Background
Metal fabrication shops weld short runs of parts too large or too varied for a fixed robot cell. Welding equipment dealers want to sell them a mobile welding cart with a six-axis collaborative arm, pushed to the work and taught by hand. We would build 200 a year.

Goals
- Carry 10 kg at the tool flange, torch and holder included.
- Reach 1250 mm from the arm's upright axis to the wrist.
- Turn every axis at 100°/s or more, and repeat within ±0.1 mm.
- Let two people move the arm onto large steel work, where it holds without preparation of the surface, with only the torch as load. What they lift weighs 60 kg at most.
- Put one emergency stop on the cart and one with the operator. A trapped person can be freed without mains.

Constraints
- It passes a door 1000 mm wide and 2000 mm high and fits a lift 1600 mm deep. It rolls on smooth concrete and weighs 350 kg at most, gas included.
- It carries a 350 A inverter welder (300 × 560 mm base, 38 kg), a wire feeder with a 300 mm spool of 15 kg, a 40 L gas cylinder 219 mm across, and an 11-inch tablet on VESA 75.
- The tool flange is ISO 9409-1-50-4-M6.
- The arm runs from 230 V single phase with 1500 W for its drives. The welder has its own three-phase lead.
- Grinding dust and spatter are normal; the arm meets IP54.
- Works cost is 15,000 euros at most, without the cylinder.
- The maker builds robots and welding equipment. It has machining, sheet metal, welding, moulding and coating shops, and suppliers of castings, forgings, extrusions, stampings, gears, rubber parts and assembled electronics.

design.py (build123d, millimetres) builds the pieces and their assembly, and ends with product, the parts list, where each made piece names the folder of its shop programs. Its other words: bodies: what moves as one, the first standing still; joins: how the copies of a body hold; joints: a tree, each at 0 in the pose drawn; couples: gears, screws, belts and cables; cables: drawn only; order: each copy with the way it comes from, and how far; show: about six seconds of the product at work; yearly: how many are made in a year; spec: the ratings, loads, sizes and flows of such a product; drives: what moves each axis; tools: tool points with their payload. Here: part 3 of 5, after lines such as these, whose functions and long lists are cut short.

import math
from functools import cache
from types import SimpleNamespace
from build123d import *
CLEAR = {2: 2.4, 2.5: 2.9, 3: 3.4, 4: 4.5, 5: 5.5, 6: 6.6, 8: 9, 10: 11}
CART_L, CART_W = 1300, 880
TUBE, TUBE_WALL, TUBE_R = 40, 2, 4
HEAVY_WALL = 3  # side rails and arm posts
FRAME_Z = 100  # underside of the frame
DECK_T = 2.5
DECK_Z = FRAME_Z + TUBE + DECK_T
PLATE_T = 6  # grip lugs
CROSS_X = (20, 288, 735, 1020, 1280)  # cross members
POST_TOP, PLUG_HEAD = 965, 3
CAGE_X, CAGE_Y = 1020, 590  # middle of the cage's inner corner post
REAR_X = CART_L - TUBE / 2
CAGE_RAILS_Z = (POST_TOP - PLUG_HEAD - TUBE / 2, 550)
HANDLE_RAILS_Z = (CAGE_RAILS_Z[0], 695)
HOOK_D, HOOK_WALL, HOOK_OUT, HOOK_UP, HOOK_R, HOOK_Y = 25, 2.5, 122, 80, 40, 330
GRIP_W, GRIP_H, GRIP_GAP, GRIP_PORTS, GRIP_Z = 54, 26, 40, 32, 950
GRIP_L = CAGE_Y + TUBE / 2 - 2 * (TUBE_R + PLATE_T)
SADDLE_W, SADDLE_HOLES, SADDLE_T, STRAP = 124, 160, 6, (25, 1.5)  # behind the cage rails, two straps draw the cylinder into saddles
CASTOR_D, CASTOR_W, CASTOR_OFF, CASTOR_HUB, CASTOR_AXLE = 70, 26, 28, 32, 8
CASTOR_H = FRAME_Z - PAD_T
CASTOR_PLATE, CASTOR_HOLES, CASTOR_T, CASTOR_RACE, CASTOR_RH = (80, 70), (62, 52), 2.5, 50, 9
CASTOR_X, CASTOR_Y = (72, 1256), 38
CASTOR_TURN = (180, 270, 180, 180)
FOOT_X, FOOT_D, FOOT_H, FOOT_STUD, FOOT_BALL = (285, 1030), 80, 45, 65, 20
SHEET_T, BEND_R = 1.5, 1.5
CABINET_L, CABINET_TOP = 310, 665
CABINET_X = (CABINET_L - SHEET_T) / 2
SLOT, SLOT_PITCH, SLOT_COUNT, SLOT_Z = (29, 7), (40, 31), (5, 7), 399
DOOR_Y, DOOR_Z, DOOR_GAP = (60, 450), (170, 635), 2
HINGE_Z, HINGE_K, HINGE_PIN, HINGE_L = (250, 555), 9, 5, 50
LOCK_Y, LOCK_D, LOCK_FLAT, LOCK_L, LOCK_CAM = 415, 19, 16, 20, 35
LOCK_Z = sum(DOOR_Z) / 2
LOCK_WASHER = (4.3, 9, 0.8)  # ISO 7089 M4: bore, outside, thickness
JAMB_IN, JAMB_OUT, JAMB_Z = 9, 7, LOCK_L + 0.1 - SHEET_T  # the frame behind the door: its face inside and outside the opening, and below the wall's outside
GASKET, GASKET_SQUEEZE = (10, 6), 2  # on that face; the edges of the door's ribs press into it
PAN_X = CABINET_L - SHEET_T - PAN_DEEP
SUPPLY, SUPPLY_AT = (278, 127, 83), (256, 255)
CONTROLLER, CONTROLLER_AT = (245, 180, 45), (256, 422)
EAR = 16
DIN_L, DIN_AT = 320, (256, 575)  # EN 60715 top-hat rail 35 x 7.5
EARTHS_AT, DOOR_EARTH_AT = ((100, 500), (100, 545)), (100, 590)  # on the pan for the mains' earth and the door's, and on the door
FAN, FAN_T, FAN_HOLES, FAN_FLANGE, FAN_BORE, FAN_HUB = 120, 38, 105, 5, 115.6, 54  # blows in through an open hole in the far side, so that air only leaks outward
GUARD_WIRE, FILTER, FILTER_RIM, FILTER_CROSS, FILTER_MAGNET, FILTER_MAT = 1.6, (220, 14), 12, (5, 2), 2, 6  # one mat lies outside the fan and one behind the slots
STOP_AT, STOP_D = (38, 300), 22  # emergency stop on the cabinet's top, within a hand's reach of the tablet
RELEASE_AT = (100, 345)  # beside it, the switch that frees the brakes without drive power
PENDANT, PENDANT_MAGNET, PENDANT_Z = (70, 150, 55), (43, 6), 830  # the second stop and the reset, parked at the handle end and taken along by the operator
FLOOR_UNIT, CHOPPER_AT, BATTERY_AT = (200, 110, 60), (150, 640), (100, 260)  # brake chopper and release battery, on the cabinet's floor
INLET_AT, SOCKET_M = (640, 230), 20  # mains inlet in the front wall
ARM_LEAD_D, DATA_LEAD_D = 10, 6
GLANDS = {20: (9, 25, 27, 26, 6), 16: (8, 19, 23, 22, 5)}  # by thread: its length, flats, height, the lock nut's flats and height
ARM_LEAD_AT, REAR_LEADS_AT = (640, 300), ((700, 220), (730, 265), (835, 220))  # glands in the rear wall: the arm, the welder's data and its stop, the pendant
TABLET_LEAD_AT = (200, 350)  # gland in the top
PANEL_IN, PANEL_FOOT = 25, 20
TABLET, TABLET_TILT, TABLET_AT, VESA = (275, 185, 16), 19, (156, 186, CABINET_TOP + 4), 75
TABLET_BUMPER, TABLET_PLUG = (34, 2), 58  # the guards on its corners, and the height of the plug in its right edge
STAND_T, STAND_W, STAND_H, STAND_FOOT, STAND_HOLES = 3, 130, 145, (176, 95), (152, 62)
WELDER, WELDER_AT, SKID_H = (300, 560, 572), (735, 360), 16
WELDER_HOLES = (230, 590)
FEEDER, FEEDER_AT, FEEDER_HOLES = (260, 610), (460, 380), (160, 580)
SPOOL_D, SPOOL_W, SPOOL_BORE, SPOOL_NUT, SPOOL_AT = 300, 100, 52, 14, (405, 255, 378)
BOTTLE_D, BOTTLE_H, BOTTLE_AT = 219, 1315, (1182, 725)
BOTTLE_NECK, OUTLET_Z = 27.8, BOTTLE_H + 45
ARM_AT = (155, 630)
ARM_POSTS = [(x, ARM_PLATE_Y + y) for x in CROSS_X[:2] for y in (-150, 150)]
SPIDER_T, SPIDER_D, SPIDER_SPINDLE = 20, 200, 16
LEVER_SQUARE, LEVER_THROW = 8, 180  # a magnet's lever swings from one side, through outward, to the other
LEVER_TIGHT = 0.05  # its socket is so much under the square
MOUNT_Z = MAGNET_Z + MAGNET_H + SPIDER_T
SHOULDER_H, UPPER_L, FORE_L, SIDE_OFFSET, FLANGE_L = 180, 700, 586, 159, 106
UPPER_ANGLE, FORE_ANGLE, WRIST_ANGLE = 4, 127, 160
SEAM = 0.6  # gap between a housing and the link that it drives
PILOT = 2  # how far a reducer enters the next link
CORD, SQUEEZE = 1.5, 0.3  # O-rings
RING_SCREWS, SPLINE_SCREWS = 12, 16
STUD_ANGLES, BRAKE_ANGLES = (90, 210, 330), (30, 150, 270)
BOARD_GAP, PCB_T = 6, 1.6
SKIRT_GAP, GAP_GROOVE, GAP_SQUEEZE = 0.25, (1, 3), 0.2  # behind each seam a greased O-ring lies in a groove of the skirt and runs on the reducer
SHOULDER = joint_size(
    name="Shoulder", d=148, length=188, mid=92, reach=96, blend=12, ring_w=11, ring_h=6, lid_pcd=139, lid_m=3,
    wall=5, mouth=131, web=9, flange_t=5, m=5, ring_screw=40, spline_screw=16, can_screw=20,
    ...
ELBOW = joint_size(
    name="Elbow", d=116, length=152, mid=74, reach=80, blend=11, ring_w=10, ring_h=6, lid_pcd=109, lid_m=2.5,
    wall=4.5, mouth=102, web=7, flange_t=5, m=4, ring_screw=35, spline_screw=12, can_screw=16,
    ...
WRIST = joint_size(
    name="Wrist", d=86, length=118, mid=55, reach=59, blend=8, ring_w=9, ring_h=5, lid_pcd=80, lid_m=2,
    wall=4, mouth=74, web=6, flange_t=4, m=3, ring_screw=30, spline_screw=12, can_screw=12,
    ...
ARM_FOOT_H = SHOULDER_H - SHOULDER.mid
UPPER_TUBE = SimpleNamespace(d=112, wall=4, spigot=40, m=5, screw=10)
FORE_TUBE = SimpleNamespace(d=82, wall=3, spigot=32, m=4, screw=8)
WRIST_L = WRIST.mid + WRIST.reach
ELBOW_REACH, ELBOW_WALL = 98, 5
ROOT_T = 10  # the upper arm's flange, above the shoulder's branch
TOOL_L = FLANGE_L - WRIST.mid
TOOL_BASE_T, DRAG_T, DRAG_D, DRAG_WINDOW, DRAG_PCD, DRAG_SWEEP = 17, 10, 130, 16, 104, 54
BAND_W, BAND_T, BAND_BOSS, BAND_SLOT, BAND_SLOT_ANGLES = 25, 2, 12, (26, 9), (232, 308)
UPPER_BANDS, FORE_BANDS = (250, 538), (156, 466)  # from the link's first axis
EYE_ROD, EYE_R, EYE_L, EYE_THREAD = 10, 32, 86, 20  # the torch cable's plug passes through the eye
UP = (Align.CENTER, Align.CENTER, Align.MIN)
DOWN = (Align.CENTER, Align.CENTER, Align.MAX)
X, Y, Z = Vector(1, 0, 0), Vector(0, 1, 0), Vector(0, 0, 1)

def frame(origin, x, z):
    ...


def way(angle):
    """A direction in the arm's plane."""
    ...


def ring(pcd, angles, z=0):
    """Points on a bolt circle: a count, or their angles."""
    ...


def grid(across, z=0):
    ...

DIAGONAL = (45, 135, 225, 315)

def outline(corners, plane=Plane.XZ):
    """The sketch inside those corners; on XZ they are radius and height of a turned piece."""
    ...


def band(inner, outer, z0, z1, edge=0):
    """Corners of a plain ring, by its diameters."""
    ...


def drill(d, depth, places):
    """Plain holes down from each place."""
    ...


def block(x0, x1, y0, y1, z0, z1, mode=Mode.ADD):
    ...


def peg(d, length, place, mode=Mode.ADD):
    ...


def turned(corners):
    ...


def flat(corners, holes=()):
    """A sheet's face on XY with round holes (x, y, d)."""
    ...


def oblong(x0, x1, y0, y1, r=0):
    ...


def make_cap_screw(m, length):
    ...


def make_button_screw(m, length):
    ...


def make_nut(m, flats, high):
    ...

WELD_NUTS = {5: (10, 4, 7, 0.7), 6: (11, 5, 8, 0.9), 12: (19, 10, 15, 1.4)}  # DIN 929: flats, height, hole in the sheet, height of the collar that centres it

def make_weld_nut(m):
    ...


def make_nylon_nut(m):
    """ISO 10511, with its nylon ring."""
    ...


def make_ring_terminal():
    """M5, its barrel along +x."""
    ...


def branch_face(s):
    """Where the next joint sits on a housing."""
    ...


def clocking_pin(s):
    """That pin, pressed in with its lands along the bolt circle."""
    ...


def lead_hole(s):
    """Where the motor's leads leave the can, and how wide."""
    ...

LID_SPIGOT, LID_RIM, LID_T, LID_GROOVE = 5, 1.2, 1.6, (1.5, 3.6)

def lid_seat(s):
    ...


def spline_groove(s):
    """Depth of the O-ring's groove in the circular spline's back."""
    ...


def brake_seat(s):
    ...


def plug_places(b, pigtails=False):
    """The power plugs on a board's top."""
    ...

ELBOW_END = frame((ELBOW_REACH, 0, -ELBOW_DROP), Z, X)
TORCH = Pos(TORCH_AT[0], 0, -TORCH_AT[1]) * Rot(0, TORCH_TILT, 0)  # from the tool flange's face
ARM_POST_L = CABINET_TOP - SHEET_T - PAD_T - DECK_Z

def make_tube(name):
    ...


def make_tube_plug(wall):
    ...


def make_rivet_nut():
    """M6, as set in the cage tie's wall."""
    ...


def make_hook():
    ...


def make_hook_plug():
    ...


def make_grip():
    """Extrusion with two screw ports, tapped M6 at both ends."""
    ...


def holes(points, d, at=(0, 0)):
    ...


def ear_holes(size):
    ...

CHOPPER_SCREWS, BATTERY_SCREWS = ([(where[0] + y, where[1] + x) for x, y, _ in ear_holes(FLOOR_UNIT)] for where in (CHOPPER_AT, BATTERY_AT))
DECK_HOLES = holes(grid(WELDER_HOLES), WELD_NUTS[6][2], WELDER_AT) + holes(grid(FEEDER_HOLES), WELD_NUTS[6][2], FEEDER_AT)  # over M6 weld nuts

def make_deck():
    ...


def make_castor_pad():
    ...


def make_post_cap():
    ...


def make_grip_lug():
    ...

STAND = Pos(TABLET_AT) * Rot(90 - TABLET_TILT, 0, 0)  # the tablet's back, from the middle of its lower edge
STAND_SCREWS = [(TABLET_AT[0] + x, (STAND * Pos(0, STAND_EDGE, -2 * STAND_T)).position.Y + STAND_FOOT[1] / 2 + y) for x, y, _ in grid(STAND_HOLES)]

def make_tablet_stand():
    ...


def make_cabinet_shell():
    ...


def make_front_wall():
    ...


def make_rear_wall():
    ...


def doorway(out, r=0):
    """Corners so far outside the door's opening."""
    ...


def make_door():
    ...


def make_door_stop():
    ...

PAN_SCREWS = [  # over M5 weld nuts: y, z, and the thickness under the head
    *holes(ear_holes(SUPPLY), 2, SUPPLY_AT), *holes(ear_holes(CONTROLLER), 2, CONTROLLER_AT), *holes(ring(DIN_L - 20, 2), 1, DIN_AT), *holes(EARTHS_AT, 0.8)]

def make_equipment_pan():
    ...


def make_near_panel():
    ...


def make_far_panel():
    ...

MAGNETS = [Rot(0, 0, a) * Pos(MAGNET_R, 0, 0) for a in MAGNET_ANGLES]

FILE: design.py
def make_magnet_spindle():
    """From the lever's seat at z = 0 down into the magnet, with a square for the lever."""
    with BuildPart() as spindle:
        Cylinder(7, SPIDER_T + 24, align=DOWN)
        Box(LEVER_SQUARE, LEVER_SQUARE, 12, align=UP)
    return spindle.part


def make_magnet_lever():
    with BuildPart() as lever:
        revolve(outline([(0, 0), (10, 0), (10, 24, -3), (0, 24)]), Axis.Z)
        extrude(outline([(6, 14), (52, 30, -3), (49, 41, -3), (6, 23)]), 5, both=True)
        Box(LEVER_SQUARE - LEVER_TIGHT, LEVER_SQUARE - LEVER_TIGHT, 14, align=UP, mode=Mode.SUBTRACT)
    return lever.part


def make_castor_plate():
    floor = 2 * CASTOR_T + CASTOR_RH + 0.2
    with BuildPart() as plate:
        extrude(flat(oblong(-CASTOR_PLATE[0] / 2, CASTOR_PLATE[0] / 2, -CASTOR_PLATE[1] / 2, CASTOR_PLATE[1] / 2, 6), holes(grid(CASTOR_HOLES), 8.4)), -CASTOR_T)
        revolve(outline([(0, -CASTOR_T), (0, -floor - 2.4), (5, -floor - 2.4), (7.4, -floor), (5, -floor), (5, -CASTOR_T - 4.4), (0.46 * CASTOR_RACE, -CASTOR_T - 4.4), (0.36 * CASTOR_RACE, -CASTOR_T)]), Axis.Z)  # upper race and king pin
    return plate.part


CASTOR_WHEEL = frame((-CASTOR_OFF, 0, CASTOR_D / 2 - CASTOR_H), X, Y)


def make_castor_fork():
    top, axle = -CASTOR_T - CASTOR_RH, CASTOR_D / 2 - CASTOR_H
    rivet = (-CASTOR_OFF - 14, axle + CASTOR_D / 2 + 5)
    with BuildPart() as fork:
        extrude(outline([(CASTOR_RACE / 2, top), (rivet[0] - 6, top, -3), (rivet[0] - 6, rivet[1] - 6), (-CASTOR_OFF - 9, axle - 14, -10), (CASTOR_RACE / 2, top - CASTOR_RH)]), CASTOR_HUB / 2 + CASTOR_T, both=True)
        block(-CASTOR_D, CASTOR_D, -CASTOR_HUB / 2, CASTOR_HUB / 2, -CASTOR_H, top - CASTOR_T, Mode.SUBTRACT)
        with Locations((0, 0, top)):
            Cone(CASTOR_RACE / 2, 0.46 * CASTOR_RACE, CASTOR_RH / 2, align=UP)  # lower race
            Cylinder(5.1, 3 * CASTOR_RH, mode=Mode.SUBTRACT)
        with Locations(CASTOR_WHEEL):
            Cylinder(CASTOR_AXLE / 2, CASTOR_HUB + 4 * CASTOR_T)
        for side in (-1, 1):
            with BuildSketch(Plane(CASTOR_WHEEL).offset(side * (CASTOR_HUB / 2 + CASTOR_T))):
                RegularPolygon(6.5, 6, major_radius=False)
            extrude(amount=4 * side)
        x, z = rivet
        extrude(outline([(x + 2, z + 3), (x - 14, z + 1), (x - 46, z - 8), (x - 45, z - 10.5), (x - 14, z - 2), (x + 2, z - 1)]), CASTOR_HUB / 2, both=True)  # brake pedal
    return fork.part


def make_castor_wheel():
    r, half, hub = CASTOR_D / 2, CASTOR_W / 2, CASTOR_HUB / 2 - 0.2
    side = [(CASTOR_AXLE / 2 + 0.1, hub), (9, hub), (9, 6), (r - 10, 6), (r - 8, half), (r, half, -4)]
    return turned([(p[0], -p[1], *p[2:]) for p in side] + side[::-1])


def make_foot_stud():
    with BuildPart() as stud:
        revolve(outline([(0, 22 - FOOT_H), (5.5, 22 - FOOT_H), (5.5, 0), (6, 0), (6, FOOT_STUD, 1), (0, FOOT_STUD)]), Axis.Z)
        with BuildSketch():
            RegularPolygon(8.5, 6, major_radius=False)
        extrude(amount=-9)
        with Locations((0, 0, 15 - FOOT_H)):
            Sphere(FOOT_BALL / 2)
    return stud.part


def make_foot_base():
    with BuildPart() as base:
        revolve(outline([(0, -FOOT_H), (FOOT_D / 2, -FOOT_H), (FOOT_D / 2, 9 - FOOT_H, -3), (17, 17 - FOOT_H), (14, 20 - FOOT_H), (0, 20 - FOOT_H)]), Axis.Z)
        with Locations((0, 0, 15 - FOOT_H)):
            Sphere(FOOT_BALL / 2 + 0.05, mode=Mode.SUBTRACT)
    return base.part


def make_hinge_leaf(up):
    """Flag hinge, pin along y: up is -1 for the cabinet's leaf with the pin, 1 for the door's."""
    with BuildPart() as leaf:
        block(*sorted((0, up * HINGE_L / 2)), *sorted((0, up * HINGE_L / 2)), 0, 2)
        peg(HINGE_K, HINGE_L / 2, frame((0, 0, HINGE_K / 2), X, Y * up))
        peg(HINGE_PIN + 0.1 * (up > 0), 19 + 2 * (up > 0), frame((0, 0, HINGE_K / 2), X, Y), Mode.SUBTRACT if up > 0 else Mode.ADD)
    return leaf.part


def make_door_gasket():
    """At its free size, under the middle of the door's ribs."""
    (wide, thick), middle = GASKET, -DOOR_GAP - SHEET_T / 2
    with BuildPart() as gasket:
        extrude(flat(doorway(middle + wide / 2)) - flat(doorway(middle - wide / 2)), -thick)
    return gasket.part


def make_lock_barrel():
    with BuildPart() as barrel:
        Cylinder(LOCK_D / 2, LOCK_L, align=DOWN)
        Box(LOCK_D, LOCK_FLAT, 2 * LOCK_L, mode=Mode.INTERSECT)
        revolve(outline([(0, 0), (11.5, 0), (11.5, 2.5, 1), (0, 2.5)]), Axis.Z)
        Cylinder(6.55, 3 * LOCK_L, mode=Mode.SUBTRACT)
    return barrel.part


def make_lock_plug():
    with BuildPart() as plug:
        peg(13, LOCK_L + 2.7, (0, 0, -LOCK_L - 0.2))
        block(-1.1, 1.1, -3.9, 3.9, -6, 3, Mode.SUBTRACT)  # keyway
        block(-3.5, 3.5, -3.5, 3.5, -LOCK_L - 2.1, -LOCK_L)  # the cam's square
        drill(4, 8, [(0, 0, 5.9 - LOCK_L)])
    return plug.part


def make_lock_cam():
    with BuildPart() as cam:
        extrude(outline(oblong(-8, LOCK_CAM, -8, 8, 5), Plane.XY.offset(-LOCK_L - 0.2)), -2)
        block(-3.55, 3.55, -3.55, 3.55, -LOCK_L - 3, 0, Mode.SUBTRACT)
    return cam.part


def make_lock_washer():
    """Under the screw's head: it spans the cam's square hole."""
    bore, outside, thick = LOCK_WASHER
    return turned(band(bore, outside, 0, thick))


STOP_COLLAR, STOP_COLLAR_H, STOP_HEAD, STOP_HEAD_H, STOP_RISE, STOP_TRAVEL = 29.5, 11, 40, 19, 39, 5
STOP_PANEL, STOP_THREAD, STOP_NUT, STOP_NUT_H, STOP_DEEP, STOP_BLOCK, STOP_SCREW = 2, 13, 29, 6, 47, (10, 38), 5.5


def make_stop_body():
    with BuildPart() as body:
        Cylinder(STOP_COLLAR / 2, STOP_COLLAR_H, align=UP)
        fillet(body.edges().group_by(Axis.Z)[-1], 1.2)
        Cylinder(STOP_D / 2, STOP_THREAD, align=DOWN)
        with Locations((0, 0, STOP_COLLAR_H)):
            Cylinder(0.41 * STOP_D + 0.15, 2 * STOP_TRAVEL + 2, mode=Mode.SUBTRACT)  # the head's stem slides here
    return body.part


def make_stop_head():
    with BuildPart() as head:
        with Locations((0, 0, STOP_RISE - STOP_HEAD_H / 2)):
            Cylinder(STOP_HEAD / 2, STOP_HEAD_H)
        fillet(head.edges().group_by(Axis.Z)[-1], 0.5 * STOP_HEAD_H)
        fillet(head.edges().group_by(Axis.Z)[0], 1.5)
        peg(0.82 * STOP_D, STOP_RISE - STOP_COLLAR_H - 2, (0, 0, STOP_COLLAR_H - 0.8))
        with BuildSketch(Plane.XY.offset(STOP_RISE)):  # arrows that show the way to turn
            for a in (0, 120, 240):
                SlotArc(CenterArc((0, 0), 0.19 * STOP_HEAD, a, 60), 0.035 * STOP_HEAD)
                with Locations(Location(ring(0.38 * STOP_HEAD, [a])[0], (0, 0, a + 30))):
                    RegularPolygon(0.07 * STOP_HEAD, 3)
        extrude(amount=-0.7, mode=Mode.SUBTRACT)
    return head.part


def make_stop_nut():
    with BuildPart() as nut:
        with Locations((0, 0, -STOP_PANEL - STOP_NUT_H / 2)):
            Cylinder(STOP_NUT / 2, STOP_NUT_H)
            with PolarLocations(STOP_NUT / 2, 12):
                Cylinder(0.05 * STOP_NUT, STOP_NUT_H, mode=Mode.SUBTRACT)
            Cylinder(STOP_D / 2, STOP_NUT_H, mode=Mode.SUBTRACT)
    return nut.part


def make_stop_contacts():
    wide, long = STOP_BLOCK
    with BuildPart() as contacts:
        with Locations((0, 0, -STOP_THREAD - 3)):
            Box(STOP_COLLAR, STOP_COLLAR, 6)  # coupling on the body's end
        fillet(contacts.edges().filter_by(Axis.Z), 2)
        with Locations((0, 0, -STOP_DEEP)), GridLocations(wide, 0, 2, 1):
            Box(wide - 0.3, long, STOP_DEEP - STOP_THREAD - 6, align=UP)
        with GridLocations(wide, long, 2, 2), Locations((0, 0, 8 - STOP_DEEP)):
            Box(4.5, 12, 4.5, mode=Mode.SUBTRACT)  # the wire goes in at the block's end
        with GridLocations(wide, long - 10, 2, 2):
            with Locations((0, 0, -STOP_DEEP)):
                Cylinder(STOP_SCREW / 2 + 0.5, 6, mode=Mode.SUBTRACT)
            with Locations((0, 0, 2.2 - STOP_DEEP)):
                Cylinder(STOP_SCREW / 2, 2.4)  # terminal screw, sunk
            with Locations((0, 0, 1 - STOP_DEEP)):
                Box(STOP_SCREW, 1, 1.6, mode=Mode.SUBTRACT)
    return contacts.part


def make_release_knob():
    """Turns a quarter in the collar of a 22 mm switch."""
    with BuildPart() as knob:
        peg(0.82 * STOP_D, STOP_TRAVEL + 2, (0, 0, STOP_COLLAR_H - STOP_TRAVEL - 0.8))
        peg(STOP_COLLAR - 3, 3, (0, 0, STOP_COLLAR_H + 0.2))
        extrude(Pos(0, 0, STOP_COLLAR_H + 1) * flat(oblong(-3.5, 3.5, -12.5, 12.5, 3)), 15)
    return knob.part


PENDANT_STOP = Pos(0, PENDANT[1] / 2 - 35, PENDANT[2])


def make_pendant():
    """On its back at z = 0: the stop's collar, the reset button, the enabling switch on its side, and the lead's sleeve."""
    wide, high, deep = PENDANT
    with BuildPart() as pendant:
        extrude(flat(oblong(-wide / 2, wide / 2, -high / 2, high / 2, 10)), deep)
        fillet(pendant.faces().sort_by(Axis.Z)[-1].edges(), 4)
        peg(STOP_COLLAR, STOP_COLLAR_H, PENDANT_STOP)
        drill(0.82 * STOP_D + 0.3, STOP_TRAVEL + 1, [PENDANT_STOP * Pos(0, 0, STOP_COLLAR_H)])
        peg(20, 4, (0, -high / 4, deep))
        block(-wide / 2 - 6, -wide / 2, -50, 0, 18, 38)
        peg(14, 20, frame((0, -high / 2, deep / 2), X, -Y))
    return pendant.part


def make_socket(plug):
    """M20 x 1.5 circular connector on z = 0, with its plug of that length."""
    return turned([(0, -14), (SOCKET_M / 2, -14, 1), (SOCKET_M / 2, 0), (13, 0), (13, 4), (11, 4), (11, 7), (13, 7), (13, 18, 1), (10, 18), (9, plug, 1), (0, plug)])


def make_gland(m, lead):
    """On z = 0, its dome nut drawn down on a cable of that diameter."""
    stem, flats, high, _, _ = GLANDS[m]
    with BuildPart() as gland:
        revolve(outline([(lead / 2, 1 - stem, 0.5), (m / 2, 1 - stem, 0.7), (m / 2, 0), (0.48 * flats, 0), (0.48 * flats, high, -0.25 * flats), (lead / 2, high)]), Axis.Z)
        for z, thick in ((1, 0.2 * high), (2 + 0.2 * high, 0.35 * high)):
            with BuildSketch(Plane.XY.offset(z)):
                RegularPolygon(flats / 2, 6, major_radius=False)
                Circle(m / 2 - 1, mode=Mode.SUBTRACT)
            extrude(amount=thick)
    return gland.part


def make_fan():
    """Draws at z = 0, and blows past its struts."""
    with BuildPart() as fan:
        for z in (0, FAN_T - FAN_FLANGE):
            extrude(Pos(0, 0, z) * flat(oblong(-FAN / 2, FAN / 2, -FAN / 2, FAN / 2, 6), holes(grid((FAN_HOLES, FAN_HOLES)), 4.3)), FAN_FLANGE)
        Cylinder(FAN / 2 - 0.2, FAN_T, align=UP)
        Cylinder(FAN_BORE / 2, FAN_T, align=UP, mode=Mode.SUBTRACT)
        peg(FAN_HUB, FAN_T - 1, (0, 0, 1))
        with Locations((0, 0, FAN_T)), PolarLocations(42, 4):
            Box(34, 4.6, 4.5, align=DOWN)
        with Locations((0, 0, 17)), PolarLocations(39, 5):
            Box(32, 30, 1.5, rotation=(40, 0, 0))
    return fan.part


def make_fan_guard():
    """Rings of wire on two crossed wires, whose eyes lie under the fan's screws"""
    eyes = grid((FAN_HOLES, FAN_HOLES))
    with BuildPart() as guard:
        with PolarLocations(0, 2, 45, 180):
            Box(math.sqrt(2) * FAN_HOLES, GUARD_WIRE, GUARD_WIRE, align=UP)
        with Locations(*eyes):
            Cylinder(CLEAR[4] / 2 + GUARD_WIRE, GUARD_WIRE, align=UP)
        for d in range(20, FAN, 16):
            revolve(outline(band(d - GUARD_WIRE, d + GUARD_WIRE, GUARD_WIRE, 2 * GUARD_WIRE)), Axis.Z)
        drill(CLEAR[4], GUARD_WIRE, [(x, y, GUARD_WIRE) for x, y, _ in eyes])
    return guard.part


def filter_rim():
    outer, inner = FILTER[0] / 2, FILTER[0] / 2 - FILTER_RIM
    return flat(oblong(-outer, outer, -outer, outer, 6)) - flat(oblong(-inner, inner, -inner, inner))


def make_filter_magnet():
    """The flexible strip all round the frame's back, which clings to the sheet."""
    with BuildPart() as strip:
        extrude(filter_rim(), FILTER_MAGNET)
    return strip.part


def make_filter_frame():
    """Holds the mat clear of the sheet, tucked in between two crosses."""
    side, deep = FILTER
    with BuildPart() as holder:
        extrude(Pos(0, 0, FILTER_MAGNET) * filter_rim(), deep - FILTER_MAGNET)
        with Locations((0, 0, deep), (0, 0, deep - FILTER_CROSS[1] - FILTER_MAT)), PolarLocations(0, 2, 0, 180):
            Box(side - FILTER_RIM, *FILTER_CROSS, align=DOWN)
    return holder.part


def make_filter_mat():
    with BuildPart() as mat:
        with Locations((0, 0, FILTER[1] - FILTER_CROSS[1])):
            Box(FILTER[0] - 2 * FILTER_RIM, FILTER[0] - 2 * FILTER_RIM, FILTER_MAT, align=DOWN)
    return mat.part


def make_cased_unit(size):
    """A vented steel case on two mounting ears, with its terminals along one edge."""
    x, y, high = size[0] / 2, size[1] / 2, size[2]
    with BuildPart() as unit:
        block(-x, x, -y, y, 0, high)
        extrude(flat(oblong(-x - EAR, x + EAR, -y, y, 3), holes(ear_holes(size), CLEAR[5])), 2)
        with Locations((25, 0, high)), GridLocations(12, 1, 12, 1):
            Box(5, y, 4, mode=Mode.SUBTRACT)
        block(10 - x, 26 - x, 15 - y, y - 15, high, high + 10)
    return unit.part


DIN_HAT = [(-17.5, 7.5), (-17.5, 6.5), (-13.5, 6.5), (-13.5, 0), (13.5, 0), (13.5, 6.5), (17.5, 6.5), (17.5, 7.5), (12.5, 7.5), (12.5, 1), (-12.5, 1), (-12.5, 7.5)]
SWITCHGEAR = {  # places on the rail, width, height, depth
    "Breaker": ([-124], 36, 85, 70), "Fuse holder": ([-87], 36, 82, 62), "Contactor": ([-45.5, 0.5], 45, 80, 85), "Safety relay": ([47], 45, 99, 110), "Terminal block": ([106], 70, 50, 45)}


def make_din_rail():
    with BuildPart() as rail:
        extrude(outline(DIN_HAT, Plane.YZ), DIN_L / 2, both=True)
        drill(CLEAR[5], 1, ring(DIN_L - 20, 2, 1))
    return rail.part


def make_switchgear(name):
    _, wide, high, deep = SWITCHGEAR[name]
    h = high / 2
    with BuildPart() as unit:
        extrude(outline([(-h, 4), (-18.5, 4), (-16.9, 6.45), (-17.55, 6.45), (-17.55, 7.5), (17.55, 7.5), (17.55, 6.45), (16.9, 6.45), (18.5, 4), (h, 4), (h, 0.7 * deep), (h / 2, 0.7 * deep), (h / 2, deep), (-h / 2, deep), (-h / 2, 0.7 * deep), (-h, 0.7 * deep)], Plane.YZ), wide / 2, both=True)
    return unit.part


TABLET_SCREEN = (TABLET[0] - 32, TABLET[1] - 28)


def make_tablet():
    (wide, high, thick), (long, proud) = TABLET, TABLET_BUMPER
    with BuildPart() as tablet:
        extrude(flat(oblong(-wide / 2, wide / 2, 0, high, 14)), thick)
        fillet(tablet.faces().sort_by(Axis.Z)[-1].edges(), 3)
        with BuildSketch() as bumpers:
            add(flat(oblong(-wide / 2 - proud, wide / 2 + proud, -proud, high + proud, 14)))
            with Locations((0, high / 2)):
                for size in ((wide - 2 * long, 2 * high), (2 * wide, high - 2 * long), (wide - 20, high - 20)):
                    Rectangle(*size, mode=Mode.SUBTRACT)
        extrude(bumpers.sketch, thick + proud)
        peg(11, 10, frame((wide / 2, TABLET_PLUG, thick / 2), Y, X))
        with Locations((0, high / 2, thick)):
            Box(TABLET_SCREEN[0] + 2.4, TABLET_SCREEN[1] + 2.4, 2, mode=Mode.SUBTRACT)
        drill(4, 8, [(x, y + high / 2, 8) for x, y, _ in grid((VESA, VESA))])
    return tablet.part


def make_screen():
    with BuildPart() as screen:
        with Locations((0, TABLET[1] / 2, TABLET[2] - 1)):
            Box(*TABLET_SCREEN, 1, align=UP)
    return screen.part


def make_welder():
    """Inverter power source on skids; its back, with fan and mains terminals, faces -y."""
    x, y, top = WELDER[0] / 2, WELDER[1] / 2, WELDER[2]
    section = lambda inset: [(inset - x, SKID_H + inset), (x - inset, SKID_H + inset), (x - inset, top - inset, 26), (inset - x, top - inset, 26)]
    with BuildPart() as welder:
        extrude(outline(section(4)), y - 2, both=True)
        for side in (-1, 1):
            extrude(outline(section(0), Plane.XZ.offset(side * (y - 24))), 24, both=True)  # moulded end frames
            extrude(outline([(-92, top - 4), (-74, top - 4), (-64, top + 24, -6), (64, top + 24, -6), (74, top - 4), (92, top - 4), (76, top + 44, -14), (-76, top + 44, -14)], Plane.XZ.offset(side * (y - 26))), 16, both=True)  # handles
            extrude(flat(oblong(side * WELDER_HOLES[0] / 2 - 18, side * WELDER_HOLES[0] / 2 + 18, -y - 28, y + 28, 4)), 3)
            block(side * WELDER_HOLES[0] / 2 - 18, side * WELDER_HOLES[0] / 2 + 18, -y, y, 0, SKID_H + 4)
            with Locations(frame((side * (x - 4), 0, 220), Y, X)), GridLocations(130, 22, 3, 8):
                Box(100, 8, 6, mode=Mode.SUBTRACT)  # louvres
            peg(36, 22, frame((side * 70, y, 130), X, Y))  # plus and minus sockets
        drill(CLEAR[6], 3, grid(WELDER_HOLES, 3))
        with BuildSketch(Plane.XZ.offset(y)):  # fan guard
            with Locations((0, 265)):
                for r in range(125, 30, -24):
                    Circle(r)
                    Circle(r - 15, mode=Mode.SUBTRACT)
                for a in (0, 60, 120):
                    Rectangle(260, 9, rotation=a + 30, mode=Mode.SUBTRACT)
        extrude(amount=-6, mode=Mode.SUBTRACT)
        peg(26, 14, frame((-18, -y, 505), X, -Y))  # heater socket and lead clamp
        block(-36, 0, -y - 2, -y, 462, 536)
        block(-34, -2, -y - 10, -y, 420, 442)
        for x0, z0, across in ((0, 265, (160, 248)), (-82, 530, (68, 0)), (-18, 499, (24, 62))):  # screw heads of fan, breaker and socket
            for u, v, _ in sorted(set(grid(across))):
                peg(8, 4, frame((x0 + u, -y, z0 + v), X, -Y))
        block(-110, 110, y - 4, y, 380, 520, Mode.SUBTRACT)  # control panel
        for knob in (-55, 55):
            peg(34, 22, frame((knob, y - 4, 420), X, Y))
        peg(22, 16, frame((0, y, 220), X, Y))  # feeder's control socket
        peg(18, 16, frame((0, y, 280), X, Y))  # stop input
        for a in (30, 90, 150):  # ribs over the fan guard
            with Locations(frame((0, -y, 265), way(a), -Y)):
                Box(270, 7, 5, align=UP)
        extrude(Pos(0, 0, top - 4) * flat(oblong(-66, 66, 10, 150, 8)), -1.5, mode=Mode.SUBTRACT)  # sunk field in the top, and the rib behind it
        extrude(Pos(0, 0, top - 4) * flat(oblong(-62, 62, -20, -4, 6)), 4)
    return welder.part


def make_welder_breaker():
    y = -WELDER[1] / 2
    with BuildPart() as breaker:
        block(-110, -54, y - 8, y, 508, 552)
        with Locations((-82, y - 12, 524)), GridLocations(18, 1, 3, 1):
            Box(12, 12, 14)
    return breaker.part


def make_welder_cover():
    """Over the mains terminals."""
    y = -WELDER[1] / 2
    with BuildPart() as cover:
        block(28, 106, y - 34, y, 486, 562)
        fillet(cover.edges().filter_by(Axis.Y), 4)
        block(18, 116, y - 4, y, 540, 566)
    return cover.part

SPOOL = Vector(SPOOL_AT) - Vector(*FEEDER_AT, DECK_Z)  # on the feeder
FEEDER_BOX = (-90, 95, 60, 240, 320)


def make_feeder():
    """Base, spool arm with its braked hub, and the drive box with rolls, motor, gas valve and torch socket. The hub points away from the cabinet, at the room in which the spool comes off."""
    x0, x1, y0, y1, top = FEEDER_BOX
    arm = SPOOL.X - SPOOL_W / 2
    with BuildPart() as feeder:
        extrude(flat(oblong(-FEEDER[0] / 2, x1 + 5, -FEEDER[1] / 2, FEEDER[1] / 2, 12), holes(grid(FEEDER_HOLES), CLEAR[6])), 3)
        extrude(outline([(SPOOL.Y - 70, 3), (SPOOL.Y + 70, 3), (SPOOL.Y + 36, SPOOL.Z + 36, -30), (SPOOL.Y - 36, SPOOL.Z + 36, -30)], Plane.YZ.offset(arm - 20)), 14)
        peg(90, 6, frame((arm, SPOOL.Y, SPOOL.Z), Y, -X))
        peg(SPOOL_BORE - 0.5, SPOOL_W, frame((arm, SPOOL.Y, SPOOL.Z), Y, X))
        peg(40, SPOOL_NUT, frame((arm + SPOOL_W, SPOOL.Y, SPOOL.Z), Y, X))
        extrude(outline([(y0, 3), (y1, 3), (y1, top - 70, -10), (y1 - 70, top, -10), (y0, top, -10)], Plane.YZ.offset(x0)), x1 - x0)
        extrude(outline([(y0 + 5, top), (y0 + 19, top), (y0 + 19, top + 40, -8), (y1 - 90, top + 40, -8), (y1 - 90, top), (y1 - 76, top), (y1 - 76, top + 54, -20), (y0 + 5, top + 54, -20)], Plane.YZ.offset(20)), 18)  # handle
        peg(74, 25, frame((55, y0, 215), X, -Y))  # the motor's end
        peg(14, 16, frame((SPOOL.X, y0, 290), X, -Y))  # wire inlet
        peg(44, 30, frame((-20, y1, 170), X, Y))  # torch socket
        for x in (-45, 45):
            peg(28, 16, frame((x, y1 - 35, top - 35), X, Y + Z))  # current and voltage
    return feeder.part


def make_spool_nut():
    return turned([(20, 0), (34, 0), (34, SPOOL_NUT, -3), (20, SPOOL_NUT)])


def make_spool():
    r, half, bore = SPOOL_D / 2, SPOOL_W / 2, SPOOL_BORE / 2
    return turned([(bore, -half), (r, -half, -1.5), (r, 5 - half, -1.5), (100, 5 - half), (100, half - 5), (r, half - 5, -1.5), (r, half, -1.5), (bore, half)])


def make_wire():
    return turned(band(200, SPOOL_D - 16, 5 - SPOOL_W / 2, SPOOL_W / 2 - 5))


def make_bottle():
    r = BOTTLE_D / 2
    return turned([(0, 0), (r, 0, -12), (r, BOTTLE_H - 82, -70), (40, BOTTLE_H - 14, -16), (40, BOTTLE_H), (BOTTLE_NECK / 2, BOTTLE_H), (BOTTLE_NECK / 2, BOTTLE_H - 30), (0, BOTTLE_H - 30)])


SADDLE_BACK = CAGE_X + TUBE / 2 + 1 - BOTTLE_AT[0]  # on the rivet nuts' heads, from the cylinder's axis
STRAP_BACK = SADDLE_BACK + 16


def make_saddle():
    """About the cylinder's axis: two ears, the seat, and a tunnel for the strap."""
    with BuildPart() as saddle:
        extrude(outline(oblong(-SADDLE_HOLES / 2 - 14, SADDLE_HOLES / 2 + 14, -TUBE / 2, TUBE / 2, 6), Plane.YZ.offset(SADDLE_BACK)), SADDLE_T)
        block(SADDLE_BACK, -BOTTLE_D / 3, -SADDLE_W / 2, SADDLE_W / 2, -TUBE / 2, TUBE / 2)
        Cylinder(BOTTLE_D / 2, TUBE, mode=Mode.SUBTRACT)
        block(STRAP_BACK - 2 * STRAP[1], STRAP_BACK, -SADDLE_W, SADDLE_W, -STRAP[0] / 2 - 1, STRAP[0] / 2 + 1, Mode.SUBTRACT)
        drill(CLEAR[6], SADDLE_T, [frame((SADDLE_BACK + SADDLE_T, y, 0), Y, X) for y, _, _ in ring(SADDLE_HOLES, 2)])
    return saddle.part


def strap_loop(out):
    """Round the cylinder and through the saddle, so far outside of both."""
    r, corner = BOTTLE_D / 2 + out, Vector(STRAP_BACK - out, SADDLE_W / 2 + out)
    leaves = (corner.normalized() * r).rotate(Axis.Z, -math.degrees(math.acos(r / corner.length)))
    with BuildSketch() as loop:
        with BuildLine():
            Polyline(leaves, corner, (corner.X, -corner.Y), (leaves.X, -leaves.Y))
            ThreePointArc((leaves.X, -leaves.Y), (r, 0), leaves)
        make_face()
    return loop.sketch


def make_strap():
    wide, thick = STRAP
    with BuildPart() as strap:
        extrude(strap_loop(thick), wide / 2, both=True)
        extrude(strap_loop(0), wide / 2, both=True, mode=Mode.SUBTRACT)
    return strap.part


def make_buckle():
    """Draws the strap tight, on the cage's open side."""
    (wide, thick), r = STRAP, BOTTLE_D / 2
    with BuildPart() as buckle:
        extrude(flat([(r - 4, -28), (r + 9, -28, -2), (r + 16, 6, -4), (r + 10, 28, -3), (r - 4, 28)]), wide / 2 + 3, both=True)
        extrude(strap_loop(thick), wide, both=True, mode=Mode.SUBTRACT)
    return buckle.part


def make_bottle_valve():
    with BuildPart() as valve:
        revolve(outline([(0, -25), (BOTTLE_NECK / 2, -25), (BOTTLE_NECK / 2, 0), (38, 0), (38, 30, -6), (30, 62, -6), (21, 66), (21, 100), (29, 102), (29, 120, -5), (0, 120)]), Axis.Z)
        peg(22.9, 58, frame((0, 0, OUTLET_Z - BOTTLE_H), Z, -X))  # G5/8 outlet
        peg(26, 56, frame((0, 0, 24), Z, X))  # bursting disc
    return valve.part


def make_regulator():
    """From the valve's outlet along -x: union nut, body, gauge, flow valve and hose tail."""
    with BuildPart() as regulator:
        peg(30, 22, frame((14, 0, 0), Z, -X))
        peg(22.9, 14, frame((0, 0, 0), Z, X), Mode.SUBTRACT)
        peg(16, 20, frame((0, 0, 0), Z, -X))
        add(frame((-34, 0, 0), X, Y) * Solid.revolve(outline([(0, -34), (12, -34), (24, -14), (26, -12), (26, 16, -4), (0, 16)]), 360, Axis.Z))
        peg(14, 40, (-38, 0, 0))
        add(frame((-38, 0, 62), X, Y) * Solid.revolve(outline([(0, -14), (31, -14, 2), (31, 12, -4), (0, 12)]), 360, Axis.Z))
        peg(18, 46, frame((-34, 0, 0), Y, Vector(-3, 0, -1)))
        peg(26, 12, frame((-72, 0, -12.7), Y, Vector(-3, 0, -1)))
        peg(10, 46, frame((-40, 0, 0), X, -Z))
    return regulator.part


def make_work_clamp():
    with BuildPart() as clamp:
        extrude(outline([(0, 14), (40, 0, -8), (70, 12), (170, 0, -4), (170, 14, -4), (85, 27), (165, 56, -4), (160, 68, -4), (66, 42), (36, 46, -8), (0, 20)], Plane.XY), 26)
    return clamp.part


def make_mains_plug():
    """IEC 60309, 32 A, lying on its side."""
    with BuildPart() as plug:
        revolve(outline([(0, 0), (28, 0, 2), (28, 46), (30, 46), (30, 120), (16, 140), (16, 160, 2), (0, 160)]), Axis.Z)
        with BuildSketch(Plane.XY.offset(46)):
            RegularPolygon(33, 8, major_radius=False, rotation=22.5)
        extrude(amount=54)
    return plug.part


# ---------------------------------------------------------------- where everything sits

def joint(name, size, case, out, case_body, out_body, housing):
    return SimpleNamespace(name=name, size=size, case=case, out=out, rotor=case, housing=housing, axis=Plane(case).z_dir, bodies=dict(case=case_body, out=out_body, rotor=name + " rotor"))


_foot = Pos(*ARM_AT, MOUNT_Z + ARM_FOOT_H)
J1 = joint("base", SHOULDER, frame(_foot.position, -Y, Z), _foot, "shoulder", "cart", "Shoulder housing-1")
_face = J1.case * branch_face(SHOULDER)
J2 = joint("shoulder", SHOULDER, frame(_face.position, way(UPPER_ANGLE), -Y), _face, "upper arm", "shoulder", "Shoulder housing-2")
ROOT = J2.case * branch_face(SHOULDER)
_seam = (ROOT * Pos(0, 0, UPPER_L - SHOULDER.reach)).position + Y * ELBOW.mid
J3 = joint("elbow", ELBOW, frame(_seam, -way(UPPER_ANGLE), -Y), frame(_seam, way(FORE_ANGLE), -Y), "upper arm", "forearm", "Elbow housing-1")
FORE = J3.out * ELBOW_END
_wrist = (FORE * Pos(0, 0, FORE_L - ELBOW_REACH)).position
_case4 = frame(_wrist - Y * WRIST.mid, -way(FORE_ANGLE), Y)
_case5 = frame(_wrist - Y * WRIST_L + way(WRIST_ANGLE) * WRIST.mid, Y, -way(WRIST_ANGLE))
_case6 = frame(_wrist - Y * WRIST_L + way(WRIST_ANGLE) * WRIST_L - way(WRIST_ANGLE - 90) * WRIST.mid, -way(WRIST_ANGLE), way(WRIST_ANGLE - 90))
J4 = joint("wrist 1", WRIST, _case4, _case5 * branch_face(WRIST), "forearm", "wrist 1", "Forearm housing-1")
J5 = joint("wrist 2", WRIST, _case5, _case6 * branch_face(WRIST), "wrist 1", "wrist 2", "Wrist housing-1")
J6 = joint("wrist 3", WRIST, _case6, _case6 * Rot(0, 0, 180), "wrist 2", "tool", "Wrist housing-2")
JOINTS = (J1, J2, J3, J4, J5, J6)
UPPER = ROOT * Pos(0, 0, ROOT_T)
FLANGE = J6.out * Pos(0, 0, -TOOL_L)
GUN = FLANGE * TORCH
TOOL_BOARD_AT = J6.out * Pos(0, 0, -TOOL_BASE_T - 2 - BOARD_GAP) * Rot(0, 180, 0)


def spots(points):
    return [p if isinstance(p, Location) else Pos(p) for p in points]


def kit(s):
    """What one joint is built from: the side that each kind turns with, and its places in the joint's frame."""
    one, board, studs = [Location()], s.board_z + PCB_T, s.board.studs
    front, rear, tail = [Pos(0, 0, -PILOT)], [Pos(0, 0, s.brake_z - s.bearing[2])], [Pos(0, 0, s.tail_z)]
    posts = STUD_ANGLES if s is WRIST else STUD_ANGLES[:1]
    cooling = {"heat bridge": ("case", one), "board pad": ("case", one), "wall pad": ("case", one), "bridge screw": ("case", ring(studs, STUD_ANGLES[1:], board))}
    return {
        "dowel": ("out", [clocking_pin(s)]),
        "output flange": ("out", one), "cable tube": ("out", one), "grease seal": ("out", [Pos(0, 0, -PILOT - (CORD - SQUEEZE) / 2)]), "flexspline": ("out", one), "output ring": ("out", one),
        "ring screw": ("out", ring(s.ring_pcd, RING_SCREWS, s.ring_z)), "front bearing": ("out", front), "front race": ("rotor", front), "rear bearing": ("case", rear), "rear race": ("rotor", rear),
        "tube bearing": ("rotor", tail), "tube race": ("out", tail),
        "motor shaft": ("rotor", one), "shaft nut": ("rotor", one), "wave generator": ("rotor", one), "rotor": ("rotor", one), "brake hub": ("rotor", one), "brake disc": ("rotor", one), "motor ring": ("rotor", one),
        "wave screw": ("rotor", [frame(p, X, -Z) for p in ring(s.wave_pcd, 4, s.spline_z - 0.5 - s.wave_t + s.wave_m)]),
        "circular spline": ("case", one), "spline screw": ("case", ring(s.spline_pcd, SPLINE_SCREWS, s.web_z)), "shaft seal": ("case", one),
        "spline seal": ("case", [Pos(0, 0, s.spline_z - spline_groove(s) / 2)]), "gap seal": ("case", [Pos(0, 0, SEAM + sum(GAP_GROOVE) / 2)]),
        "motor can": ("case", one), "lead bush": ("case", [lead_hole(s)[0]]), "can screw": ("case", ring(s.can_pcd, DIAGONAL, s.web_z + s.can_flange_t)), "stator": ("case", one), "windings": ("case", one),
        "brake": ("case", one), "brake screw": ("case", ring(s.brake_pcd, BRAKE_ANGLES, brake_seat(s))),
        "reader post": ("case", ring(studs, STUD_ANGLES, s.reader_z - s.reader_gap)), "reader": ("case", one), "board post": ("case", ring(studs, posts, s.board_z - BOARD_GAP)),
        "board": ("case", [Pos(0, 0, s.board_z)]), "board screw": ("case", ring(studs, posts, board)),
        **{f"{name} plug": ("case", [Pos(0, 0, s.board_z) * place * pole for pole in getattr(s.board, name).copies]) for name, place in plug_places(s.board).items()},
        "lid": ("case", one), "lid seal": ("case", [Pos(0, 0, s.end - sum(LID_GROOVE) / 2)]), "lid ring": ("case", one), "lid screw": ("case", ring(s.lid_pcd, DIAGONAL, lid_seat(s))),
    } | ({"motor plug": ("case", one)} if s.board.motor.inline else {}) | ({} if s is WRIST else cooling)


def lid_seal_d(s):
    return s.mouth - 2 * (CORD - SQUEEZE)


def at(places, piece, origin=Location()):
    return [origin * place * piece for place in spots(places)]


def fitted(s, kind, piece):
    """The copies of one kind in all joints of a size."""
    side, places = kit(s)[kind]
    return [copy for j in JOINTS if j.size is s for copy in at(places, piece, getattr(j, side))]


RAIL_Z, RAIL_Y = FRAME_Z + TUBE / 2, (TUBE / 2, CART_W - TUBE / 2)
POSTS = [(REAR_X, RAIL_Y[0]), (CAGE_X, CAGE_Y), (CAGE_X, RAIL_Y[1]), (REAR_X, CAGE_Y), (REAR_X, RAIL_Y[1])]
CASTORS = [Pos(x, y, CASTOR_H) for y in (CASTOR_Y, CART_W - CASTOR_Y) for x in CASTOR_X]
FORKS = [castor * Rot(0, 0, turn) for castor, turn in zip(CASTORS, CASTOR_TURN)]
FEET = [Pos(x, y, 0) for y in RAIL_Y for x in FOOT_X]
FRONT = frame((-SHEET_T, 0, 0), Y, X)  # the front wall's outside: y and z of the cart, looking in
REAR = Pos(CABINET_L, 0, 0) * FRONT
PAN = frame((PAN_X, 0, 0), Y, X)
HINGES = [frame((-SHEET_T, DOOR_Y[0] + DOOR_GAP / 2, z), Y, -X) for z in HINGE_Z]
LOCK = frame((-SHEET_T, LOCK_Y, LOCK_Z), Y, -X)
LOCK_OPEN = LOCK * Rot(0, 0, 90)
LOCK_CAM_BACK = LOCK * frame((0, 0, -LOCK_L - 2.2), X, -Z)
STOP, RELEASE = (Pos(*p, CABINET_TOP) for p in (STOP_AT, RELEASE_AT))
PENDANT_ON = frame((CART_L + PENDANT_MAGNET[1], RAIL_Y[1], PENDANT_Z), Y, X)
CHOPPER_ON, BATTERY_ON = (frame((*p, DECK_Z), Y, Z) for p in (CHOPPER_AT, BATTERY_AT))
INLET = frame((-SHEET_T, *INLET_AT), Y, -X)
ARM_GLAND = REAR * Pos(*ARM_LEAD_AT, SHEET_T)
DATA_GLANDS = [*(REAR * Pos(*p, SHEET_T) for p in REAR_LEADS_AT), Pos(*TABLET_LEAD_AT, CABINET_TOP)]
BEHIND_SHEET = frame((0, 0, -SHEET_T), X, -Z)
DOOR_EARTH = frame((-SHEET_T, *DOOR_EARTH_AT), -Z, X)
FAN_AT = frame((CABINET_X, CART_W, SLOT_Z), X, -Y)
FILTERS = [frame((CABINET_X, y, SLOT_Z), X, Y) for y in (CART_W + SHEET_T, 0)]
GRIP = frame((CART_L + GRIP_GAP + GRIP_W / 2, TUBE_R + PLATE_T, GRIP_Z), X, Y)
HOOK = frame((REAR_X - TUBE / 2, HOOK_Y, HANDLE_RAILS_Z[1]), -X, Z)
SADDLES = [Pos(*BOTTLE_AT, z) for z in CAGE_RAILS_Z]
SADDLE_SCREWS = [saddle * frame((SADDLE_BACK, y, 0), Y, X) for saddle in SADDLES for y, _, _ in ring(SADDLE_HOLES, 2)]
WELDER_ON, FEEDER_ON, BOTTLE_ON = (Pos(*p, DECK_Z) for p in (WELDER_AT, FEEDER_AT, BOTTLE_AT))
REEL = frame(SPOOL_AT, Y, X)
REGULATOR = BOTTLE_ON * Pos(-58, 0, OUTLET_Z)
SPIDER = Pos(*ARM_AT, MOUNT_Z - SPIDER_T)
LEVERS = [SPIDER * magnet * Pos(0, 0, SPIDER_T + 4) * Rot(0, 0, LEVER_THROW / 2) for magnet in MAGNETS]  # switched on
UPPER_BAND_AT = [frame((ROOT * Pos(0, 0, d - SHOULDER.reach)).position, way(UPPER_ANGLE - 90), way(UPPER_ANGLE)) for d in UPPER_BANDS]
FORE_BAND_AT = [frame((FORE * Pos(0, 0, d - ELBOW_REACH)).position, way(FORE_ANGLE - 90), way(FORE_ANGLE)) for d in FORE_BANDS]
BOSSES = [place * Pos(tube.d / 2 + BAND_T + BAND_BOSS, 0, 0) for tube, places in ((UPPER_TUBE, UPPER_BAND_AT), (FORE_TUBE, FORE_BAND_AT)) for place in places]
EYES = [boss * Pos(-EYE_ROD, 0, 0) for boss in BOSSES]


def on_pan(y, z, out=0):
    """A place on the equipment pan, facing the door."""
    return frame((PAN_X - out, y, z), -Y, -X)


def on_rail(name):
    return [on_pan(*DIN_AT) * Pos(along, 0, 0) for along in SWITCHGEAR[name][0]]


EARTH_TERMINALS = [*(on_pan(*p) * Rot(0, 0, -90) for p in EARTHS_AT), DOOR_EARTH * Pos(0, 0, SHEET_T)]


def flipped(points):
    return [frame(p, X, -Z) for p in points]


if __name__ == "__main__":
    assembly = Compound(children=[
        *at([frame((0, y, RAIL_Z), -Z, X) for y in RAIL_Y], make_tube("Side rail")),  # Side rail
        *at([frame((x, TUBE, RAIL_Z), -Z, Y) for x in CROSS_X], make_tube("Cross member")),  # Cross member
        *at(CASTORS, make_castor_pad()),  # Castor pad
        *at([foot * Pos(0, 0, FRAME_Z - WELD_NUTS[12][1]) for foot in FEET], make_weld_nut(12)),  # Weld nut
        Pos(0, 0, DECK_Z - DECK_T) * make_deck(),  # Deck-1
        *at([(x, y, DECK_Z - DECK_T - WELD_NUTS[6][1]) for x, y, _ in DECK_HOLES], make_weld_nut(6)),  # Deck nut
        *at([(*p, DECK_Z) for p in POSTS], make_tube("Post")),  # Post
        *at([frame((REAR_X, TUBE, z), -Z, Y) for z in HANDLE_RAILS_Z], make_tube("Handle rail")),  # Handle rail
        *at([frame((CAGE_X + TUBE / 2, y, z), -Z, X) for y in (CAGE_Y, RAIL_Y[1]) for z in CAGE_RAILS_Z], make_tube("Cage rail")),  # Cage rail
        *at([frame((CAGE_X, CAGE_Y + TUBE / 2, z), X, Y) for z in CAGE_RAILS_Z], make_tube("Cage tie")),  # Cage tie
        *at([(*p, POST_TOP - PLUG_HEAD) for p in POSTS], make_tube_plug(TUBE_WALL)),  # Post plug
        *at([frame((CART_L, y, RAIL_Z), Y, X) for y in RAIL_Y], make_tube_plug(HEAVY_WALL)),  # Rail plug
        HOOK * make_hook(),  # Hook-1
        HOOK * Pos(HOOK_OUT, 0, HOOK_UP) * make_hook_plug(),  # Hook plug-1
        *at([(0, 0, -PLATE_T), (0, 0, GRIP_L)], make_grip_lug(), GRIP),  # Grip lug
        GRIP * make_grip(),  # Grip-1
        *at(flipped(ring(GRIP_PORTS, 2, -PLATE_T)) + ring(GRIP_PORTS, 2, GRIP_L + PLATE_T), make_button_screw(6, 20), GRIP),  # Grip screw
        *at([screw * Pos(0, 0, -1) for screw in SADDLE_SCREWS], make_rivet_nut()),  # Rivet nut
        *at(SADDLES, make_saddle()),  # Cylinder saddle
        *at(SADDLES, make_strap()),  # Cylinder strap
        *at(SADDLES, make_buckle()),  # Strap buckle
        *at([screw * Pos(0, 0, SADDLE_T) for screw in SADDLE_SCREWS], make_button_screw(6, 20)),  # Saddle screw
        *at([(*p, DECK_Z) for p in ARM_POSTS], make_tube("Arm post")),  # Arm post
        *at([(*p, DECK_Z + ARM_POST_L) for p in ARM_POSTS], make_post_cap()),  # Post cap
        REAR * make_rear_wall(),  # Rear wall-1
        PAN * make_equipment_pan(),  # Equipment pan-1
        *at([on_pan(y, z, -DECK_T - WELD_NUTS[5][1]) for y, z, _ in PAN_SCREWS], make_weld_nut(5)),  # Pan nut
        FRONT * make_front_wall(),  # Front wall-1
        FRONT * Pos(0, 0, JAMB_Z) * make_door_stop(),  # Door stop-1
        FRONT * Pos(0, 0, JAMB_Z) * make_door_gasket(),  # Door gasket-1
        Pos(0, 0, CABINET_TOP - SHEET_T) * make_cabinet_shell(),  # Cabinet shell-1
        frame((0, PANEL_IN + SHEET_T, 0), X, -Y) * make_near_panel(),  # Near panel-1
        frame((0, CART_W - PANEL_IN, 0), X, -Y) * make_far_panel(),  # Far panel-1
        FRONT * make_door(),  # Door-1
        DOOR_EARTH * turned([(0, 0), (2.5, 0), (2.5, 10, 0.6), (0, 10)]),  # Door stud-1
        DOOR_EARTH * Pos(0, 0, SHEET_T + 0.8) * make_nylon_nut(5),  # Door nut-1
        *at(HINGES, make_hinge_leaf(-1)),  # Hinge pin leaf
        *at(HINGES, make_hinge_leaf(1)),  # Hinge door leaf
        LOCK * make_lock_barrel(),  # Lock barrel-1
        LOCK_OPEN * make_lock_plug(),  # Lock plug-1
        LOCK_OPEN * make_lock_cam(),  # Lock cam-1
        LOCK_CAM_BACK * make_lock_washer(),  # Lock washer-1
        LOCK_CAM_BACK * Pos(0, 0, LOCK_WASHER[2]) * make_button_screw(4, 8),  # Lock screw-1
        LOCK * Pos(0, 0, -SHEET_T - 3) * make_nut(LOCK_D, 22, 3),  # Lock nut-1
        *at(CASTORS, make_castor_plate()),  # Castor plate
        *at(FORKS, make_castor_fork()),  # Castor fork
        *at([fork * CASTOR_WHEEL for fork in FORKS], make_castor_wheel()),  # Castor wheel
        *at([castor * p for castor in CASTORS for p in flipped(grid(CASTOR_HOLES, -CASTOR_T))], make_button_screw(8, 12)),  # Castor screw
        *at([foot * Pos(0, 0, FOOT_H) for foot in FEET], make_foot_stud()),  # Foot stud
        *at([foot * Pos(0, 0, FOOT_H) for foot in FEET], make_foot_base()),  # Foot base
        *at([foot * Pos(0, 0, FRAME_Z - 16) for foot in FEET], make_nut(12, 18, 6)),  # Foot nut
        on_pan(*SUPPLY_AT) * make_cased_unit(SUPPLY),  # Power supply-1
        on_pan(*CONTROLLER_AT) * make_cased_unit(CONTROLLER),  # Controller-1
        on_pan(*DIN_AT) * make_din_rail(),  # DIN rail-1
        *at(on_rail("Breaker"), make_switchgear("Breaker")),  # Breaker
        *at(on_rail("Fuse holder"), make_switchgear("Fuse holder")),  # Fuse holder
        *at(on_rail("Contactor"), make_switchgear("Contactor")),  # Contactor
        *at(on_rail("Safety relay"), make_switchgear("Safety relay")),  # Safety relay
        *at(on_rail("Terminal block"), make_switchgear("Terminal block")),  # Terminal block
        CHOPPER_ON * make_cased_unit(FLOOR_UNIT),  # Brake chopper-1
        *at([(*p, DECK_Z + 2) for p in CHOPPER_SCREWS], make_button_screw(5, 12)),  # Chopper screw
        *at(flipped([(*p, DECK_Z - DECK_T) for p in CHOPPER_SCREWS]), make_nylon_nut(5)),  # Chopper nut
        BATTERY_ON * make_cased_unit(FLOOR_UNIT),  # Release battery-1
        *at([(*p, DECK_Z + 2) for p in BATTERY_SCREWS], make_button_screw(5, 12)),  # Battery screw
        *at(flipped([(*p, DECK_Z - DECK_T) for p in BATTERY_SCREWS]), make_nylon_nut(5)),  # Battery nut
        *at([on_pan(*screw) for screw in PAN_SCREWS], make_button_screw(5, 10)),  # Pan screw
        *at(EARTH_TERMINALS, make_ring_terminal()),  # Earth terminal
        FAN_AT * make_fan(),  # Fan-1
        FILTERS[0] * make_fan_guard(),  # Fan guard-1
        *at(grid((FAN_HOLES, FAN_HOLES), GUARD_WIRE), make_button_screw(4, 16), FILTERS[0]),  # Fan screw
        *at(grid((FAN_HOLES, FAN_HOLES), FAN_FLANGE), make_nylon_nut(4), FAN_AT),  # Fan nut
        *at(FILTERS, make_filter_magnet()),  # Filter magnet
        *at(FILTERS, make_filter_frame()),  # Filter frame
        *at(FILTERS, make_filter_mat()),  # Filter mat
        STOP * make_stop_body(),  # Stop body-1
        STOP * make_stop_head(),  # Stop head-1
        STOP * Pos(0, 0, STOP_PANEL - SHEET_T) * make_stop_nut(),  # Stop nut-1
        STOP * make_stop_contacts(),  # Stop contacts-1
        RELEASE * make_stop_body(),  # Release body-1
        RELEASE * make_release_knob(),  # Release knob-1
        RELEASE * Pos(0, 0, STOP_PANEL - SHEET_T) * make_stop_nut(),  # Release nut-1
        RELEASE * make_stop_contacts(),  # Release contacts-1
        PENDANT_ON * make_pendant(),  # Pendant-1
        PENDANT_ON * turned(band(0, PENDANT_MAGNET[0], -PENDANT_MAGNET[1], 0)),  # Pendant magnet-1
        PENDANT_ON * PENDANT_STOP * make_stop_head(),  # Pendant stop-1
        INLET * make_socket(20),  # Mains inlet-1
        INLET * Pos(0, 0, -SHEET_T - 5) * make_nut(SOCKET_M, 24, 5),  # Inlet nut-1
        ARM_GLAND * make_gland(20, ARM_LEAD_D),  # Arm gland-1
        ARM_GLAND * BEHIND_SHEET * make_nut(20, *GLANDS[20][3:]),  # Arm gland nut-1
        *at(DATA_GLANDS, make_gland(16, DATA_LEAD_D)),  # Data gland
        *at([gland * BEHIND_SHEET for gland in DATA_GLANDS], make_nut(16, *GLANDS[16][3:])),  # Data gland nut
        STAND * Pos(0, 0, -STAND_T) * make_tablet_stand(),  # Tablet stand-1
        *at([(*p, CABINET_TOP + STAND_T) for p in STAND_SCREWS], make_button_screw(5, 12)),  # Stand screw
        *at(flipped([(*p, CABINET_TOP - SHEET_T) for p in STAND_SCREWS]), make_nylon_nut(5)),  # Stand nut
        STAND * make_tablet(),  # Tablet-1
        STAND * make_screen(),  # Screen-1
        *at(flipped(grid((VESA, VESA), -STAND_T)), make_button_screw(4, 8), STAND * Pos(0, TABLET[1] / 2, 0)),  # Tablet screw
        WELDER_ON * make_welder(),  # Welder-1
        WELDER_ON * make_welder_breaker(),  # Welder breaker-1
        WELDER_ON * make_welder_cover(),  # Welder cover-1
        FEEDER_ON * make_feeder(),  # Feeder-1
        REEL * make_spool(),  # Spool-1
        REEL * make_wire(),  # Wire-1
        REEL * Pos(0, 0, SPOOL_W / 2) * make_spool_nut(),  # Spool nut-1
        *at([(x, y, DECK_Z + 3) for x, y, _ in DECK_HOLES], make_cap_screw(6, 12)),  # Deck screw
        BOTTLE_ON * make_bottle(),  # Gas cylinder-1
        BOTTLE_ON * Pos(0, 0, BOTTLE_H) * make_bottle_valve(),  # Cylinder valve-1
        REGULATOR * make_regulator(),  # Regulator-1
        Pos(660, 750, DECK_Z) * make_work_clamp(),  # Work clamp-1
        frame((1010, 330, DECK_Z + 33), Y, X) * make_mains_plug(),  # Welder plug-1
